# Four-wheel-drive robot car chassis

**Who needs it and why**
- Schools, clubs and hobbyists who teach robot programming. They own controllers, motor drivers, cells and sensors, and need a rolling base to carry them.
- Sold as a kit, 20,000 a year.

**Goals**
- Turns on the spot on a classroom floor with 300 g of electronics aboard.
- Carries 2 kg standing or driving straight.
- Reaches at least 0.8 m/s at 6 V with no load.
- Lets a program measure each wheel's travel in steps of 15 mm or finer, using a forked light sensor that the buyer may add.

**Limits**
- At most 210 x 140 x 90 mm, to fit the storage trays.
- At most 500 g without electronics.
- At least 20 mm of ground clearance, for cables and door strips.

**Must fit**
- Boards and sensors of various makes on M3 screws, without drilling.
- A flat mounting area of at least 120 x 60 mm.
- The buyer's 3 to 6 V supply and motor driver.

**Use**
- Dry indoor floors and frequent handling by pupils.
- Assembled with a cross-head screwdriver and a small spanner, without glue.

**Cost**
- Parts for one kit: 10 US dollars at most.

**The maker**
- A small metal-pressing and moulding shop.
- It cannot make motors or gears.
- Its moulds may have two side slides at most.

**Design reasoning**

**What the floor asks of the car**

I allow 440 g for the car itself. With 2 kg aboard, the floor carries 2.44 kg, or 6 N a wheel. A skid at a friction of 0.8 adds 4.8 N sideways at the tread. I check the frame and the shafts against these two forces.

Turning on the spot rules out steered front wheels as on a road car, which need a turning circle. Instead the left and right wheels run at different speeds and the tyres skid. That needs no extra pieces, but the motors must overcome the skid.

**Four motors in a 140 mm width**

The shop cannot make gears, so I buy complete gear motors. An in-line unit 70 mm long, lying across the car, would need 140 mm for each pair before any wheel is added. The common TT unit turns the drive through a right angle and lies along the car. It runs on 3 to 6 V and has a shaft end on both sides: one for the wheel, one for speed sensing.

The unit reaches 53 mm behind its shaft. Pointing outward, the motors would stand 13 mm beyond 80 mm wheels and hit walls first. I point them inward. Two units then need 106 mm between axles; I take 108, which leaves 2 mm between them.

At 48:1 the unit turns at 240 rpm without load. The 120:1 version pulls harder, but at 96 rpm it gives only 0.4 m/s on an 80 mm wheel.

**Why the wheel is 80 mm**

The frame must reach 13.5 mm below the axle to leave 3 mm of metal under the lower motor screw's hole. A 65 mm wheel would leave 19 mm of ground clearance, which is too little. An 80 mm wheel leaves 26.5 mm and gives π x 0.08 x 240 / 60 = 1.0 m/s.

Stall torque is 0.08 N m at 6 V, so each tread pulls 0.08 / 0.04 = 2 N. In a spin, each wheel needs 54 / √(54² + 50.5²) = 0.73 of its friction force, from half the wheelbase and half the track. With 300 g aboard that is 0.73 x 0.8 x 1.8 N = 1.05 N, about half of stall.

**One sheet as deck and motor mounts**

A flat deck with four separate brackets would add pieces and screws to every kit. I bend four flanges down from the deck, one at each corner, and clamp a motor inside each.

The plate is 2 mm aluminium 5052-H32 and weighs 74 g. Steel of the same bending stiffness would be 1.4 mm thick and about 80 g heavier, which takes the car past 500 g.

The deck is 135 x 75 mm. Its underside is 59.5 mm above the floor, 8 mm over the gearboxes, so the leads can run beneath it. Eight round holes and six slots, all 3.6 mm wide, take M3 screws. A 13.5 mm hole passes the leads.

The weakest section is beside a corner slot, where webs of 4 and 7 mm join the flange to the deck. The wheel's moment there is 6 x 21.5 + 4.8 x 60.5 = 420 N mm. On 11 mm of 2 mm sheet that is 57 MPa, against a yield of about 190.

I estimate 1.5 dollars a plate from a progressive die at 20,000 a year, and 3.5 by laser and press brake. Two dollars is a fifth of the kit's cost aim, so the plate is stamped. The die asks for one thickness, an inside bend radius of 2 mm and holes clear of the bends. A bend that ran straight into the deck's edge could tear there, so a notch 2 mm wide frees its inner end and reaches 2 mm past the bend line. The plate is then tumbled and anodised.

**Getting a wheel onto 9 mm of shaft**

The shaft stands 9 mm out of the gearbox, and the flange takes 2 mm of that. The hub's boss therefore passes through a 12 mm opening in the flange and takes in 8 mm of shaft. It is 10.2 mm across where it leaves the flange, so it turns with 0.9 mm of room all round.

Four crush ribs in the socket take up the play on the shaft's flats. At stall, two of them carry 80 N mm / 3 mm = 27 N each. A 2.2 x 6.5 screw through the socket's floor holds the wheel against side force.

The hub is injection-moulded ABS. Its open ribs draw along the axle, and two slides form the tyre's seat, which is the shop's limit.

**A tyre that stays on without glue**

The tyre is natural rubber of 70 Shore A, compression moulded. Its bore is 1.2 mm smaller than the seat. Two lips hold it sideways and four keys drive it.

Two staggered rows of 40 fins form the tread. Each fin spans 5.3 degrees and the next one starts 4.5 degrees on, so rubber always meets the floor at the middle. There the rows join and brace each other. The mould parts between them.

**Counting travel**

One turn is 251 mm of travel. Sixteen slots would give steps of 15.7 mm; twenty give 12.6 mm. The slots are in a 25 mm acetal disc, injection moulded and pressed on the inner shaft end.

The disc has no screw, so its ribs are 0.25 mm tight across the flats. If disc and shaft are each 0.1 mm off the wrong way, 0.05 mm of grip remains. Whether that still holds after the plastic has crept is to be tested.

Pushed home on the shaft's shoulder, a plain disc would sit 1 mm from the gearbox, too close for a sensor's arm. A 3.8 mm sleeve on the disc meets the shoulder first and leaves 4.8 mm behind the disc.

**Bought parts and order of assembly**

Besides the motors with their leads, I buy M3 x 30 screws, M3 lock nuts and the wheel screws. A 25 mm motor screw would end only 0.2 mm past its nut; a 30 mm one passes it by 5.2 mm.

1. Stretch each tyre over the hub's smaller lip.
2. Press a disc on each motor's inner shaft end, sleeve first, until it stops.
3. Raise the motor between the flanges and slide it outward, so that its shaft and peg enter their holes. Opposite shaft ends stay 15.4 mm apart, which leaves room for this 10 mm move.
4. Fit two screws from outside and two nuts from inside.
5. Press on the wheels with the shafts supported, then drive the wheel screws with a slim driver.

**Check against the brief**

- **Size:** met, 188 x 126 x 80 mm over wheels and bosses. Tyre stretch adds less than 1 mm to length and height.
- **Mass:** met, about 440 g. The plate is 74 g, the motors are 4 x 28 = 112 g, and the wheels are over 200 g, the price of thick fins.
- **Ground clearance:** met, 26.5 mm under the flanges.
- **Speed:** met, 1.0 m/s without load.
- **Turning with 300 g:** about half of stall by calculation at 6 V; to be tested on real floors. Missed at 3 V, where a tread pulls only 2 x 3 / 6 = 1 N of the 1.05 N needed. The 120:1 unit would cure this but miss the speed, so I ask the buyer: may turning on the spot need at least 4 V at the motors, which gives 1.33 N? The model keeps the 48:1 units, and its release waits for the answer.
- **2 kg payload:** to be tested. On a flat floor the plate sees 57 MPa and the nylon shaft (6 x 15 + 4.8 x 40) / 10.4 mm³ = 27 MPa, against yields of about 190 and, for moist nylon, 50. Without suspension, an uneven floor can put the weight on two diagonal wheels and double both figures, which leaves the shaft little or no margin. That counts a full skid. Standing or driving straight, which is all that the brief asks with 2 kg, the doubled weight alone gives the shaft 12 x 15 / 10.4 = 17 MPa, so it can stay. The fins, the gearbox bearings and the shaft's fatigue are not calculated, and must be before release.
- **Travel steps:** met by the slots, 12.6 mm. There is no special mount for the sensor, so its fit is to be tested; if it fails, the deck needs holes or a bracket for it.
- **Mounting:** the flat area is met, 135 x 67 mm. The slots let M3 screws shift along the car but not across it, so the fit of common boards is to be tested, and holes added where one misses.
- **Supply:** the motors run on 3 to 6 V, but at 3 V the car does not turn on the spot with 300 g. The current that stalled motors draw from a buyer's driver is to be tested.
- **Hand assembly:** no glue is needed. I estimate about 70 N to press on a wheel or a disc; to be tested, with tight discs first.
- **Handling by pupils:** not shown. Tumbling blunts the plate's edges, but drops and knocks on the wheels are not calculated and need a drop test, with an eye on the nylon shafts.
- **Cost:** not costed as a whole. The stamped plate, bought motors and moulded wheels serve it. The plate leaves 8.5 dollars for all other parts, which must still be priced.

I accept one weak spot. Above about 0.95 kg of payload the motors stall in a spin even at 6 V, and the car can only run straight or in wide curves. That is the price of 48:1 gearing. The brief asks for a spin with 300 g only, but stalled motors overheat, so the kit's instructions must state this limit.

design.py (build123d, millimetres) builds the pieces and their assembly, and ends with product, the parts list, where each made piece names the folder of its shop programs. Its other words: bodies: what moves as one, the first standing still; joins: how the copies of a body hold; joints: a tree, each at 0 in the pose drawn; flexible: thin and springy; rolls: how it runs on the floor; cables: drawn only; order: each copy with the way it comes from, and how far; show: about six seconds of the product at work; along: threaded on before the wire is fixed; carries: the load of its use; yearly: how many are made in a year; spec: the ratings, loads, sizes and flows of such a product.

FILE: design.py
"""Four-wheel-drive robot car chassis: a stamped plate, four TT gear motors, four wheels and four encoder discs."""
from math import radians, tan

from build123d import *


# Layout
WHEEL_D = 80
AXLE_Z = WHEEL_D / 2
WHEELBASE = 108
WHEEL_TURN = 15
DRAFT = 1  # degrees, on moulded walls

# Gear motor: a bought TT unit, 48:1, double shaft. Its mounting face is z = 0 and its motor lies at -x
# Its gears, rotor and housing screws are left undrawn
BOX_FRONT, BOX_BACK = 11.3, -26.3
BOX_W, BOX_T, BOX_R = 22.5, 18.8, 5
SHAFT_D, SHAFT_FLAT, SHAFT_OUT = 5.4, 3.7, 9
SHAFT_SHOULDER = 1  # from the gearbox to where the inboard flats end
SHAFT_BORE, SHAFT_BORE_DEPTH = 1.8, 7  # in the wheel's end, for its screw
BEARING_D, COLLAR_D, COLLAR_H = 5.6, 9, 0.4
MOUNT_X, MOUNT_PITCH, MOUNT_D = -20.5, 17.5, 3  # for two M3 screws
PEG_X, PEG_D, PEG_H = -11, 4, 2  # locating peg
LUG_X, LUG_W, LUG_T, LUG_HOLE, LUG_R = 14.3, 5.4, 3, 3, 0.5
CRADLE_END, CRADLE_D, CRADLE_T, CRADLE_R = -38, 22.2, 17, 4
HOOK_X, HOOK_L, HOOK_W, HOOK_H = -32, 3, 4, 2.5
CAN_D, CAN_T, CAN_END = 20.2, 15.1, -46.3
NOTCH_L, NOTCH_W, NOTCH_DEPTH = 3, 3.5, 1  # where the can is staked to its cap
CAP_END, CAP_R = -51.3, 1
CAP_BOSS_D, CAP_BOSS_END = 10, -52.2  # rear bearing
STRAP_START, STRAP_W, STRAP_T, STRAP_R = -27, 9, 0.8, 2.5
WINDOW_L, WINDOW_W = 4.5, 5.5
EYE_X, EYE_D = -39.5, 4
TAB_X, TAB_PITCH, TAB_W, TAB_T, TAB_H = -48.5, 11, 1.8, 0.4, 3.5  # solder tabs, facing inboard
LEAD_D, LEAD_GRIP_X, LEAD_PITCH, LEAD_Z = 1.1, -43.5, 2, 53  # leads are pinched under the strap and run under the deck
MOUNTS = [(MOUNT_X, side * MOUNT_PITCH / 2) for side in (1, -1)]

# Plate: its origin lies on the floor under its middle
SHEET = 2
DECK_L, DECK_W, DECK_Z = 135, 75, 61.5
FLANGE_Y = DECK_W / 2 - SHEET  # inner face of the flanges
FLANGE_L, FLANGE_H, FLANGE_R = 41, 35, 7
BEND_R = 2  # inside; one thickness is the least that the alloy takes
RELIEF_W, RELIEF_PAST = 2, 2  # notch at the inner end of each bend, and its reach past the bend line
DECK_HOLE = 3.6  # holes and slots pass M3 screws
CABLE_HOLE, CABLE_X = 13.5, 42
EDGE_Y, EDGE_SLOT_X = 29, 45.5  # a slot at each corner
EDGE_SLOT_L = 30
LONG_SLOT_Y, LONG_SLOT_L = 13.5, 38
MIDDLE_HOLES_X, EDGE_HOLE_X = (6.5, 25.5), -11.5
END_HOLES_X, END_HOLES_Y = (-54, -39.5), 22
BOSS_HOLE, PEG_HOLE, SCREW_HOLE = 12, 4.5, 3.4  # in each flange, for the hub's boss and the TT gear motor's face
CORNERS = [(sx, sy) for sx in (-1, 1) for sy in (-1, 1)]
DECK_HOLES = [(x, 0) for x in MIDDLE_HOLES_X] + [(x, END_HOLES_Y) for x in END_HOLES_X] + [(EDGE_HOLE_X, EDGE_Y)]
DECK_HOLES += [(x, -y) for x, y in DECK_HOLES if y]  # their twins on the near side
DECK_SLOTS = [(sx * EDGE_SLOT_X, sy * EDGE_Y, EDGE_SLOT_L) for sx, sy in CORNERS] + [(CABLE_X, sy * LONG_SLOT_Y, LONG_SLOT_L) for sy in (1, -1)]
FLANGE_HOLES = [(0, 0, BOSS_HOLE), (PEG_X, 0, PEG_HOLE), *[(x, y, SCREW_HOLE) for x, y in MOUNTS]]  # from the axle

# Hub: its middle plane is z = 0 and +z points outboard
HUB_W = 15
OUTER_LIP_D, INNER_LIP_D, LIP_ROUND = 52, 49.5, 1
LIP_T, LIP_ROOT = 2, 2.4  # thickness at the edge and at the seat
SEAT_D, SEAT_R = 46, 0.6  # under the tyre
KEYS, KEY_D = 4, 2.4  # half-round keys across the seat drive the tyre
RIM_BORE, RIM_MOUTH = 41, 44
RIB_DEPTH, RIB_T, RIB_CORNER = 12.5, 1.1, 0.4
PETALS = 6
PETAL_ARC = [(21, 0), (13.5, 7.8), (-2, 4.5)]  # one side of a petal, from the rim to the boss
BOSS_D, BOSS_END_D, BOSS_ROUND = 11.6, 10, 0.8
BOSS_OUT = 12.5  # from the middle plane to the outboard end
BOSS_IN = 14  # and to the inboard end
BOSS_BORE = 5.4
SOCKET_DEPTH, SOCKET_FLOOR, FLOOR_HOLE = 8, 1.6, 2.4  # the wheel screw clamps the floor to the shaft's end

# Seat for the TT shaft (5.4 with flats of 3.7) in hub and disc: its walls guide the shaft, and crush ribs near the edges of the flats take the torque
SEAT_PLAY, SEAT_DRAFT, LEAD_IN = 0.05, 0.5, 0.3
CRUSH_D, CRUSH_PITCH, CRUSH_LEAD = 0.6, 3, 0.5
HUB_CRUSH_L, HUB_GRIP = 5, 0.1  # the grip is across the flats; short enough to be pushed on by hand
DISC_CRUSH_L, DISC_GRIP = 2.6, 0.25  # the ribs are the disc's only hold, so they grip by more than disc and shaft scatter

# Tyre: 70 Shore A
TYRE_W, RING_D = 17, 60
FINS = 40  # in each of two rows
FIN_ANGLE, FIN_DRAFT = 5.3, 2.5  # degrees that a fin spans at the middle plane, where the rows overlap and brace each other, and its taper to the side
SHOULDER_D, SHOULDER_W, SHOULDER_R = 78.5, 14, 2
STRETCH = 1.2  # bore and recesses are moulded so much smaller than the hub, and are drawn unstretched
TYRE_EDGE = 0.6

# Encoder disc: its sleeve stops on the shoulder of the shaft and leaves room behind the disc for a forked sensor's arm
DISC_D, DISC_T = 25, 2
DISC_HUB_D, DISC_HUB_T, DISC_HUB_SLOPE = 13, 3.2, 60
DISC_SLEEVE_D, DISC_SLEEVE_L = 9, 3.8
DISC_SLOTS, DISC_SLOT_W, DISC_SLOT_R = 20, 1.2, 0.4
DISC_SLOT_IN, DISC_SLOT_OUT = 7.5, 11  # radii

# Pan head screws: shank, length, head diameter, head height
MOTOR_SCREW = 3, 30, 5.6, 2.4  # ISO 7045 M3 x 30
WHEEL_SCREW = 2.2, 6.5, 4.2, 1.8  # self-tapping 2.2 x 6.5
NUT_AF, NUT_HEX_H, NUT_H, NUT_COLLAR_D = 5.5, 2.4, 4, 5.2  # ISO 10511 M3 with nylon insert


def flatted(d, across):
    """A circle with two flats: the section of the TT shaft and of the motor."""
    with BuildSketch(mode=Mode.PRIVATE) as section:
        Circle(d / 2)
        Rectangle(2 * d, across, mode=Mode.INTERSECT)
    return section.sketch


def shaft_seat(depth, crush_l, grip):
    """The room for the TT shaft, from its mouth at z = 0. The walls have draft, and two straight, pointed ribs on each flat run to the far end."""
    play = SEAT_PLAY + 2 * depth * tan(radians(SEAT_DRAFT))
    with BuildPart() as seat:
        with BuildSketch():
            add(flatted(SHAFT_D + play, SHAFT_FLAT + play))
        extrude(amount=depth, taper=SEAT_DRAFT)
        with Locations((0, 0, depth - crush_l)), GridLocations(CRUSH_PITCH, SHAFT_FLAT + CRUSH_D - grip, 2, 2):
            Cylinder(CRUSH_D / 2, crush_l, align=(Align.CENTER, Align.CENTER, Align.MIN), mode=Mode.SUBTRACT)
            Cone(CRUSH_D / 4, CRUSH_D / 2, CRUSH_LEAD, align=(Align.CENTER, Align.CENTER, Align.MAX), mode=Mode.SUBTRACT)
        with BuildSketch():
            add(flatted(SHAFT_D + 2 * LEAD_IN, SHAFT_FLAT + 2 * LEAD_IN))
        extrude(amount=2 * LEAD_IN, taper=45)
    return seat.part


def make_plate():
    outside, bend_y = FLANGE_Y + SHEET, FLANGE_Y - BEND_R
    flange_x, bend_z = (DECK_L - FLANGE_L) / 2, DECK_Z - SHEET - BEND_R
    with BuildPart() as plate:
        # one flange, with the holes for its gear motor
        with BuildSketch(Plane.XZ.offset(-outside)) as flange:
            with Locations((flange_x, DECK_Z - FLANGE_H)):
                Rectangle(FLANGE_L, FLANGE_H - SHEET - BEND_R, align=(Align.CENTER, Align.MIN))
            fillet(flange.vertices().group_by(Axis.Y)[0], FLANGE_R)
            for x, z, d in FLANGE_HOLES:
                with Locations((WHEELBASE / 2 + x, AXLE_Z + z)):
                    Circle(d / 2, mode=Mode.SUBTRACT)
        extrude(amount=SHEET)
        # its bend
        revolve(plate.faces().sort_by(Axis.Z)[-1], Axis((0, bend_y, bend_z), (1, 0, 0)), 90)
        # a quarter of the deck, with a relief notch at the bend's inner end
        with BuildSketch(Plane.XY.offset(DECK_Z)):
            Rectangle(DECK_L / 2, bend_y, align=Align.MIN)
            Rectangle(DECK_L / 2 - FLANGE_L, DECK_W / 2, align=Align.MIN)
            with Locations((DECK_L / 2 - FLANGE_L - RELIEF_W / 2, outside)):
                SlotOverall(2 * (outside - bend_y + RELIEF_PAST), RELIEF_W, rotation=90, mode=Mode.SUBTRACT)
        extrude(amount=-SHEET)
        mirror(about=Plane.YZ)
        mirror(about=Plane.XZ)
        # holes and slots for the electronics
        with BuildSketch(Plane.XY.offset(DECK_Z)):
            with Locations(DECK_HOLES):
                Circle(DECK_HOLE / 2)
            with Locations((CABLE_X, 0)):
                Circle(CABLE_HOLE / 2)
            for x, y, length in DECK_SLOTS:
                with Locations((x, y)):
                    SlotOverall(length, DECK_HOLE)
        extrude(amount=-SHEET, mode=Mode.SUBTRACT)
    return plate.part


def hub_windows():
    """The openings that the petal ribs leave between boss and rim, drafted from outboard to the middle plane."""
    top = Plane.XY.offset(RIB_DEPTH / 2)
    with BuildSketch() as petal:
        with BuildLine():
            ThreePointArc(*PETAL_ARC)
        trace(line_width=RIB_T)
        mirror(about=Plane.XZ)
    with BuildPart() as windows:
        with BuildSketch(top) as web:
            Circle(RIM_BORE / 2)
            Circle(BOSS_D / 2, mode=Mode.SUBTRACT)
            with PolarLocations(0, PETALS):
                add(petal.sketch, mode=Mode.SUBTRACT)
            fillet(web.vertices(), RIB_CORNER)
        extrude(amount=-RIB_DEPTH / 2)
    return [w.draft(w.faces().filter_by(GeomType.CYLINDER), top, -DRAFT) for w in windows.solids()]


def make_hub():
    face, ribs = HUB_W / 2, RIB_DEPTH / 2
    bore_depth = BOSS_OUT + BOSS_IN - SOCKET_DEPTH - SOCKET_FLOOR
    with BuildPart() as hub:
        # rim with a lip at each side, web and boss
        with BuildSketch(Plane.XZ) as section:
            outboard, inboard = (
                [(0, s * end), (BOSS_END_D / 2, s * end), (BOSS_D / 2, s * ribs), (RIM_BORE / 2, s * ribs), (RIM_MOUTH / 2, s * face),
                 (lip / 2, s * face), (lip / 2, s * (face - LIP_T)), (SEAT_D / 2, s * (face - LIP_ROOT))]
                for s, end, lip in ((1, BOSS_OUT, OUTER_LIP_D), (-1, BOSS_IN, INNER_LIP_D)))
            Polygon(*inboard, *outboard[::-1], align=None)
            for z, r in ((face, LIP_ROUND), (-face, LIP_ROUND), (BOSS_OUT, BOSS_ROUND)):
                fillet(section.vertices().filter_by_position(Axis.Y, z - 0.1, z + 0.1).sort_by(Axis.X)[-1], r)
            fillet(section.vertices().filter_by_position(Axis.X, SEAT_D / 2 - 0.1, SEAT_D / 2 + 0.1), SEAT_R)
        revolve()
        with PolarLocations(SEAT_D / 2, KEYS):
            Cylinder(KEY_D / 2, HUB_W - LIP_T)
        # windows, alike from both sides
        windows = add(hub_windows(), mode=Mode.SUBTRACT)
        mirror(windows, about=Plane.XY, mode=Mode.SUBTRACT)
        # the boss is cored from outboard
        with BuildSketch(Plane.XY.offset(BOSS_OUT)):
            Circle(BOSS_BORE / 2)
        extrude(amount=-bore_depth, taper=DRAFT, mode=Mode.SUBTRACT)
        # socket for the TT shaft, and the hole for the wheel screw
        with Locations((0, 0, -BOSS_IN)):
            add(shaft_seat(SOCKET_DEPTH, HUB_CRUSH_L, HUB_GRIP), mode=Mode.SUBTRACT)
        Hole(FLOOR_HOLE / 2)
    return hub.part


def make_tyre():
    side, lip, root = TYRE_W / 2, HUB_W / 2 - LIP_T, HUB_W / 2 - LIP_ROOT
    bore, mouth = (SEAT_D - STRETCH) / 2, HUB_W / 2 - LIP_ROUND
    with BuildPart() as fin:
        with BuildSketch():
            Polygon((0, 0), *[Vector(WHEEL_D, 0).rotate(Axis.Z, s * FIN_ANGLE / 2) for s in (-1, 1)], align=None)
        extrude(amount=side, taper=FIN_DRAFT)
        with BuildSketch(Plane.XZ) as section:
            Polygon((RING_D / 2, 0), (WHEEL_D / 2, 0), (SHOULDER_D / 2, SHOULDER_W / 2), (RING_D / 2, side), align=None)
            fillet(section.vertices().sort_by(Axis.X)[-2], SHOULDER_R)
        revolve(axis=Axis.Z, mode=Mode.INTERSECT)
    with BuildPart() as tyre:
        # ring, recessed at each side for the hub's lips
        with BuildSketch(Plane.XZ) as section:
            outboard, inboard = (
                [(bore, s * root), ((d - STRETCH) / 2, s * lip), ((d - STRETCH) / 2, s * mouth), (d / 2 + TYRE_EDGE, s * side), (RING_D / 2, s * side)]
                for s, d in ((1, OUTER_LIP_D), (-1, INNER_LIP_D)))
            Polygon(*inboard, *outboard[::-1], align=None)
        revolve()
        with PolarLocations(SEAT_D / 2, KEYS):
            Cylinder(KEY_D / 2, TYRE_W, mode=Mode.SUBTRACT)
        # two rows of fins, staggered by half a pitch
        with PolarLocations(0, FINS):
            add([fin.part, fin.part.mirror(Plane.XY).rotate(Axis.Z, 180 / FINS)])
    return tyre.part


def make_encoder_disc():
    with BuildPart() as disc:
        with BuildSketch(Plane.XY.offset(DISC_T)):
            Circle(DISC_D / 2)
        extrude(amount=-DISC_T, taper=DRAFT)
        with BuildSketch():
            with PolarLocations((DISC_SLOT_IN + DISC_SLOT_OUT) / 2, DISC_SLOTS):
                RectangleRounded(DISC_SLOT_OUT - DISC_SLOT_IN, DISC_SLOT_W, DISC_SLOT_R)
        extrude(amount=DISC_T, taper=DRAFT, mode=Mode.SUBTRACT)
        with BuildSketch(Plane.XY.offset(DISC_T)):
            Circle(DISC_HUB_D / 2)
        extrude(amount=DISC_HUB_T - DISC_T, taper=DISC_HUB_SLOPE)
        # sleeve towards the gearbox
        with BuildSketch():
            Circle(DISC_SLEEVE_D / 2)
        extrude(amount=-DISC_SLEEVE_L, taper=DRAFT)
        with Locations((0, 0, -DISC_SLEEVE_L)):
            add(shaft_seat(DISC_SLEEVE_L + DISC_HUB_T, DISC_CRUSH_L, DISC_GRIP), mode=Mode.SUBTRACT)
    return disc.part


def across_motor(x):
    """The plane square to the motor's axis at x."""
    return Plane((x, 0, BOX_T / 2), x_dir=(0, 1, 0), z_dir=(1, 0, 0))


def make_gearbox():
    with BuildPart() as box:
        with BuildSketch() as outline:
            with Locations((BOX_BACK, 0)):
                Rectangle(BOX_FRONT - BOX_BACK, BOX_W, align=(Align.MIN, Align.CENTER))
            fillet(outline.vertices().group_by(Axis.X)[-1], BOX_R)
        extrude(amount=BOX_T)
        # cradle for the motor, with a hook for the strap on each flat
        with BuildSketch(across_motor(BOX_BACK)) as cradle:
            add(flatted(CRADLE_D, CRADLE_T))
            fillet(cradle.edges().filter_by(GeomType.LINE).vertices(), CRADLE_R)
        extrude(amount=CRADLE_END - BOX_BACK)
        with Locations((HOOK_X, 0, BOX_T / 2)):
            Box(HOOK_L, HOOK_W, CRADLE_T + 2 * HOOK_H)
        add(make_motor(), mode=Mode.SUBTRACT)
        # front lug
        with BuildSketch(Plane.XY.offset(BOX_T / 2)):
            with Locations((BOX_FRONT, 0)):
                RectangleRounded(2 * (LUG_X - BOX_FRONT) + LUG_W, LUG_W, LUG_R)
            with Locations((LUG_X, 0)):
                Circle(LUG_HOLE / 2, mode=Mode.SUBTRACT)
        extrude(amount=LUG_T / 2, both=True)
        with Locations((PEG_X, 0, -PEG_H / 2)):
            Cylinder(PEG_D / 2, PEG_H)
        with Locations((0, 0, BOX_T + COLLAR_H / 2)):
            Cylinder(COLLAR_D / 2, COLLAR_H)
        with Locations(MOUNTS):
            Hole(MOUNT_D / 2)
        Hole(BEARING_D / 2)
    return box.part


def make_motor():
    with BuildPart(mode=Mode.PRIVATE) as motor:
        with BuildSketch(across_motor(BOX_BACK)):
            add(flatted(CAN_D, CAN_T))
        extrude(amount=CAN_END - BOX_BACK)
        with Locations((CAN_END, 0, BOX_T / 2)), GridLocations(0, CAN_D, 1, 2):
            Box(2 * NOTCH_L, 2 * NOTCH_DEPTH, NOTCH_W, mode=Mode.SUBTRACT)
    return motor.part


def make_motor_cap():
    with BuildPart() as cap:
        with BuildSketch(across_motor(CAN_END)):
            add(flatted(CAN_D, CAN_T))
        extrude(amount=CAP_END - CAN_END)
        fillet(cap.faces().sort_by(Axis.X)[0].edges(), CAP_R)
        with BuildSketch(across_motor(CAP_END)):
            Circle(CAP_BOSS_D / 2)
        extrude(amount=CAP_BOSS_END - CAP_END)
    return cap.part


def make_motor_tab():
    with BuildPart() as tab:
        with BuildSketch(Plane.YZ) as outline:
            Rectangle(TAB_W, TAB_H, align=(Align.CENTER, Align.MIN))
            fillet(outline.vertices().group_by(Axis.Y)[-1], TAB_W / 3)
            with Locations((0, TAB_H - TAB_W / 2)):
                Circle(TAB_W / 4, mode=Mode.SUBTRACT)
        extrude(amount=TAB_T / 2, both=True)
    return tab.part


def make_motor_strap():
    with BuildPart() as strap:
        with BuildSketch(Plane.XZ) as band:
            with Locations((CAP_BOSS_END, BOX_T / 2)):
                inside = RectangleRounded(-CAP_BOSS_END, CRADLE_T, STRAP_R, align=(Align.MIN, Align.CENTER))
            offset(amount=STRAP_T)
            add(inside, mode=Mode.SUBTRACT)
            split(bisect_by=Plane.YZ.offset(STRAP_START), keep=Keep.BOTTOM)
        extrude(amount=STRAP_W / 2, both=True)
        # windows that catch the hooks, and a round eye behind each
        with BuildSketch():
            with Locations((HOOK_X + (HOOK_L - WINDOW_L) / 2, 0)):
                Rectangle(WINDOW_L, WINDOW_W)
            with Locations((EYE_X, 0)):
                Circle(EYE_D / 2)
        extrude(amount=BOX_T, mode=Mode.SUBTRACT)
    return strap.part


def make_output_shaft():
    with BuildPart() as shaft:
        with Locations((0, 0, BOX_T / 2)):
            Cylinder(SHAFT_D / 2, BOX_T + 2 * SHAFT_OUT)
        with BuildSketch(Plane.XY.offset(-SHAFT_OUT), Plane.XY.offset(BOX_T + SHAFT_SHOULDER)):
            Circle(SHAFT_D)
            Rectangle(2 * SHAFT_D, SHAFT_FLAT, mode=Mode.SUBTRACT)
        extrude(amount=SHAFT_OUT, mode=Mode.SUBTRACT)  # two flats at each end
        with BuildSketch(Plane.XY.offset(-SHAFT_OUT)):
            Circle(SHAFT_BORE / 2)
        extrude(amount=SHAFT_BORE_DEPTH, mode=Mode.SUBTRACT)
    return shaft.part


def make_screw(d, length, head_d, head_h):
    with BuildPart() as screw:
        Cylinder(head_d / 2, head_h, align=(Align.CENTER, Align.CENTER, Align.MIN))
        fillet(screw.edges().sort_by(Axis.Z)[-1], head_h / 2)
        Cylinder(d / 2, length, align=(Align.CENTER, Align.CENTER, Align.MAX))
        with BuildSketch(Plane.XY.offset(head_h)):
            Rectangle(d, d / 4)
            Rectangle(d / 4, d)
        extrude(amount=-head_h / 2, mode=Mode.SUBTRACT)  # cross recess
    return screw.part


def make_lock_nut():
    with BuildPart() as nut:
        with BuildSketch():
            RegularPolygon(NUT_AF / 2, 6, major_radius=False)
        extrude(amount=NUT_HEX_H)
        Cylinder(NUT_COLLAR_D / 2, NUT_H, align=(Align.CENTER, Align.CENTER, Align.MIN))
        Hole(MOTOR_SCREW[0] / 2)
    return nut.part


# Places at each corner; z points inboard from the flange
FLIP = Rot(180, 0, 0)
AXLES = [(sx * WHEELBASE / 2, sy * FLANGE_Y, AXLE_Z) for sx, sy in CORNERS]
MOTORS = [Plane(at, x_dir=(sx, 0, 0), z_dir=(0, -sy, 0)).location for at, (sx, sy) in zip(AXLES, CORNERS)]
SHAFTS = [Plane(at, x_dir=(1, 0, 0), z_dir=(0, -sy, 0)).location * Rot(0, 0, sy * WHEEL_TURN) for at, (sx, sy) in zip(AXLES, CORNERS)]
WHEELS = [at * Pos(0, 0, SOCKET_DEPTH - SHAFT_OUT - BOSS_IN) * FLIP for at in SHAFTS]
TABS = [Pos(TAB_X, side * TAB_PITCH / 2, (BOX_T + CAN_T) / 2) for side in (1, -1)]

if __name__ == "__main__":
    plate, hub, tyre, disc = make_plate(), make_hub(), make_tyre(), make_encoder_disc()
    gearbox, motor, cap, tab = make_gearbox(), make_motor(), make_motor_cap(), make_motor_tab()
    strap, shaft = make_motor_strap(), make_output_shaft()
    screw, wheel_screw, nut = make_screw(*MOTOR_SCREW), make_screw(*WHEEL_SCREW), make_lock_nut()
    assembly = Compound(children=[
        Location() * plate,  # Plate-1
        *[at * gearbox for at in MOTORS],  # Gearbox
        *[at * motor for at in MOTORS],  # Motor
        *[at * cap for at in MOTORS],  # Motor cap
        *[at * place * tab for at in MOTORS for place in TABS],  # Motor tab
        *[at * strap for at in MOTORS],  # Motor strap
        *[at * shaft for at in SHAFTS],  # Output shaft
        *[at * Pos(x, y, -SHEET) * FLIP * screw for at in MOTORS for x, y in MOUNTS],  # Motor screw
        *[at * Pos(x, y, BOX_T) * nut for at in MOTORS for x, y in MOUNTS],  # Lock nut
        *[at * Pos(0, 0, BOX_T + SHAFT_SHOULDER + DISC_SLEEVE_L) * disc for at in SHAFTS],  # Encoder disc
        *[at * hub for at in WHEELS],  # Hub
        *[at * tyre for at in WHEELS],  # Tyre
        *[at * Pos(0, 0, SOCKET_DEPTH + SOCKET_FLOOR - BOSS_IN) * wheel_screw for at in WHEELS],  # Wheel screw
    ])

GEAR_MOTOR = "TT-type 130 gear motor with cradle and strap, 48:1, 3-6 V, 240 rpm, 0.08 N m at stall, double shaft"
WHEEL_NAMES = ["rear right wheel", "rear left wheel", "front right wheel", "front left wheel"]

def corner_steps(n, sy):
    """Gear motor, screws, nuts and encoder disc of corner n."""
    out, inboard, pair = [0, sy, 0], [0, -sy, 0], (2 * n - 1, 2 * n)
    unit = [f"{part}-{n}" for part in ("Gearbox", "Motor", "Motor cap", "Motor strap", "Output shaft")] + [f"Motor tab-{k}" for k in pair]
    return [
        {"group": f"drive {n}", "steps": [{"put": unit}, {"put": [f"Encoder disc-{n}"], "from": inboard, "travel": 10}]},
        {"put": [f"@drive {n}"], "path": [[0, -sy * 10, 0], [0, 0, -40]]},
        {"put": [f"Motor screw-{k}" for k in pair], "from": out, "travel": 35},
        {"put": [f"Lock nut-{k}" for k in pair], "path": [[0, -sy * 10, 0], [0, 0, -40]]},
    ]


def wheel_steps(n, sy):
    """The tyre is stretched over the hub's smaller lip, and the wheel is pressed on its shaft and screwed fast."""
    return [
        {"group": f"wheel {n}", "steps": [{"put": [f"Hub-{n}"]}, {"put": [f"Tyre-{n}"], "from": [0, -sy, 0], "travel": 25}]},
        {"put": [f"@wheel {n}"], "from": [0, sy, 0], "travel": 15},
        {"put": [f"Wheel screw-{n}"], "from": [0, sy, 0], "travel": 30},
    ]

def lead(motor, sx, sy, tab, side):
    """From a solder tab, under the strap for relief, to the cable hole. With plus on the red leads, all four wheels roll the same way."""
    eye = (motor * tab * Pos(Z=TAB_H - TAB_W / 2)).position
    grip_x, under_strap = LEAD_GRIP_X + side * LEAD_PITCH / 2, BOX_T / 2 + (CAN_T + CRADLE_T) / 4
    grip = [(motor * Pos(grip_x, y * side * STRAP_W / 2, under_strap)).position for y in (1, -1)]
    across = list((grip[1] - grip[0]).normalized())
    lane, tier = sy * LEAD_PITCH * (1 + sx / 2), side * LEAD_PITCH / 2
    way = [(eye, [sx, 0, 0]), (grip[0], across), (grip[1], across),
           ((CABLE_X / 2, lane, LEAD_Z + tier), [1, 0, 0]), ((CABLE_X - tier, lane, DECK_Z - 2 * SHEET), [0, 0, 1])]
    return {"d": LEAD_D, "finish": "red plastic" if side == sy else "black plastic", "through": [["chassis", list(at), heading] for at, heading in way]}


product = {
    "name": "Four-wheel-drive robot car chassis",
    "yearly": 20000,
    "pieces": {
        "Plate": {"folder": "plate", "material": "aluminium 5052-H32", "finish": "#5561c2 anodised aluminium"},
        "Hub": {"folder": "hub", "material": "ABS", "finish": "#f5e01a plastic"},
        "Tyre": {"folder": "tyre", "material": "rubber NR", "finish": "black rubber"},
        "Encoder disc": {"folder": "encoder_disc", "material": "acetal (POM)", "finish": "black plastic"},
        "Gearbox": {"bought": GEAR_MOTOR, "material": "abs", "finish": "#e6dc46 plastic", "grams": 10},
        "Motor": {"bought": GEAR_MOTOR, "material": "zinc steel", "finish": "zinc steel", "grams": 15.5},
        "Motor cap": {"bought": GEAR_MOTOR, "material": "nylon", "finish": "white plastic", "grams": 1},
        "Motor tab": {"bought": GEAR_MOTOR, "material": "brass", "finish": "brass"},
        "Motor strap": {"bought": GEAR_MOTOR, "material": "pc", "finish": "clear", "grams": 0.4, "flexible": True},
        "Output shaft": {"bought": GEAR_MOTOR, "material": "nylon", "finish": "white plastic", "grams": 1},
        "Motor screw": {"bought": "ISO7045 M3x30"},
        "Lock nut": {"bought": "ISO10511 M3"},
        "Wheel screw": {"bought": "TAPPING 2.2x6.5"},
    },
    "bodies": {"chassis": ["Plate-1"], **{name: [f"{part}-{n}" for part in ("Output shaft", "Hub", "Tyre", "Wheel screw", "Encoder disc")] for n, name in enumerate(WHEEL_NAMES, 1)}},
    # each tyre is also stretched on its hub, where the lips and keys hold it
    "joins": [[f"{a}-{n}", f"{b}-{n}", "press"] for n in range(1, 5) for a, b in (("Hub", "Output shaft"), ("Encoder disc", "Output shaft"))],
    "joints": [{"name": name, "type": "hinge", "on": "chassis", "moves": name, "at": at, "axis": [0, 1, 0]} for name, at in zip(WHEEL_NAMES, AXLES)],
    "rolls": {"along": [1, 0, 0], "wheels": [[name, f"Tyre-{n}"] for n, name in enumerate(WHEEL_NAMES, 1)]},
    # the leads are 150 long and come soldered on; they are drawn up to the cable hole, and the driver and battery are the user's
    "cables": [lead(motor, sx, sy, tab, side) for motor, (sx, sy) in zip(MOTORS, CORNERS) for tab, side in zip(TABS, (1, -1))],
    "order": [{"put": ["Plate-1"]}] + [step for steps in (corner_steps, wheel_steps) for n, (sx, sy) in enumerate(CORNERS, 1) for step in steps(n, sy)],
    "show": [{"move": {"roll": 260}, "seconds": 3}, {"move": {"roll": 0}, "seconds": 3}],
    # what the deck bears, standing or rolling straight; for skid turns on a grippy floor the payload is 3 N, at about half of the motors' stall torque
    "carries": [{"on": ["Plate-1"], "newtons": 20}],
    "spec": {"size": [188, 126, 80], "grams": 440, "volts": 6, "loads": [{"joint": name, "newton_metres": 0.08} for name in WHEEL_NAMES]},
}
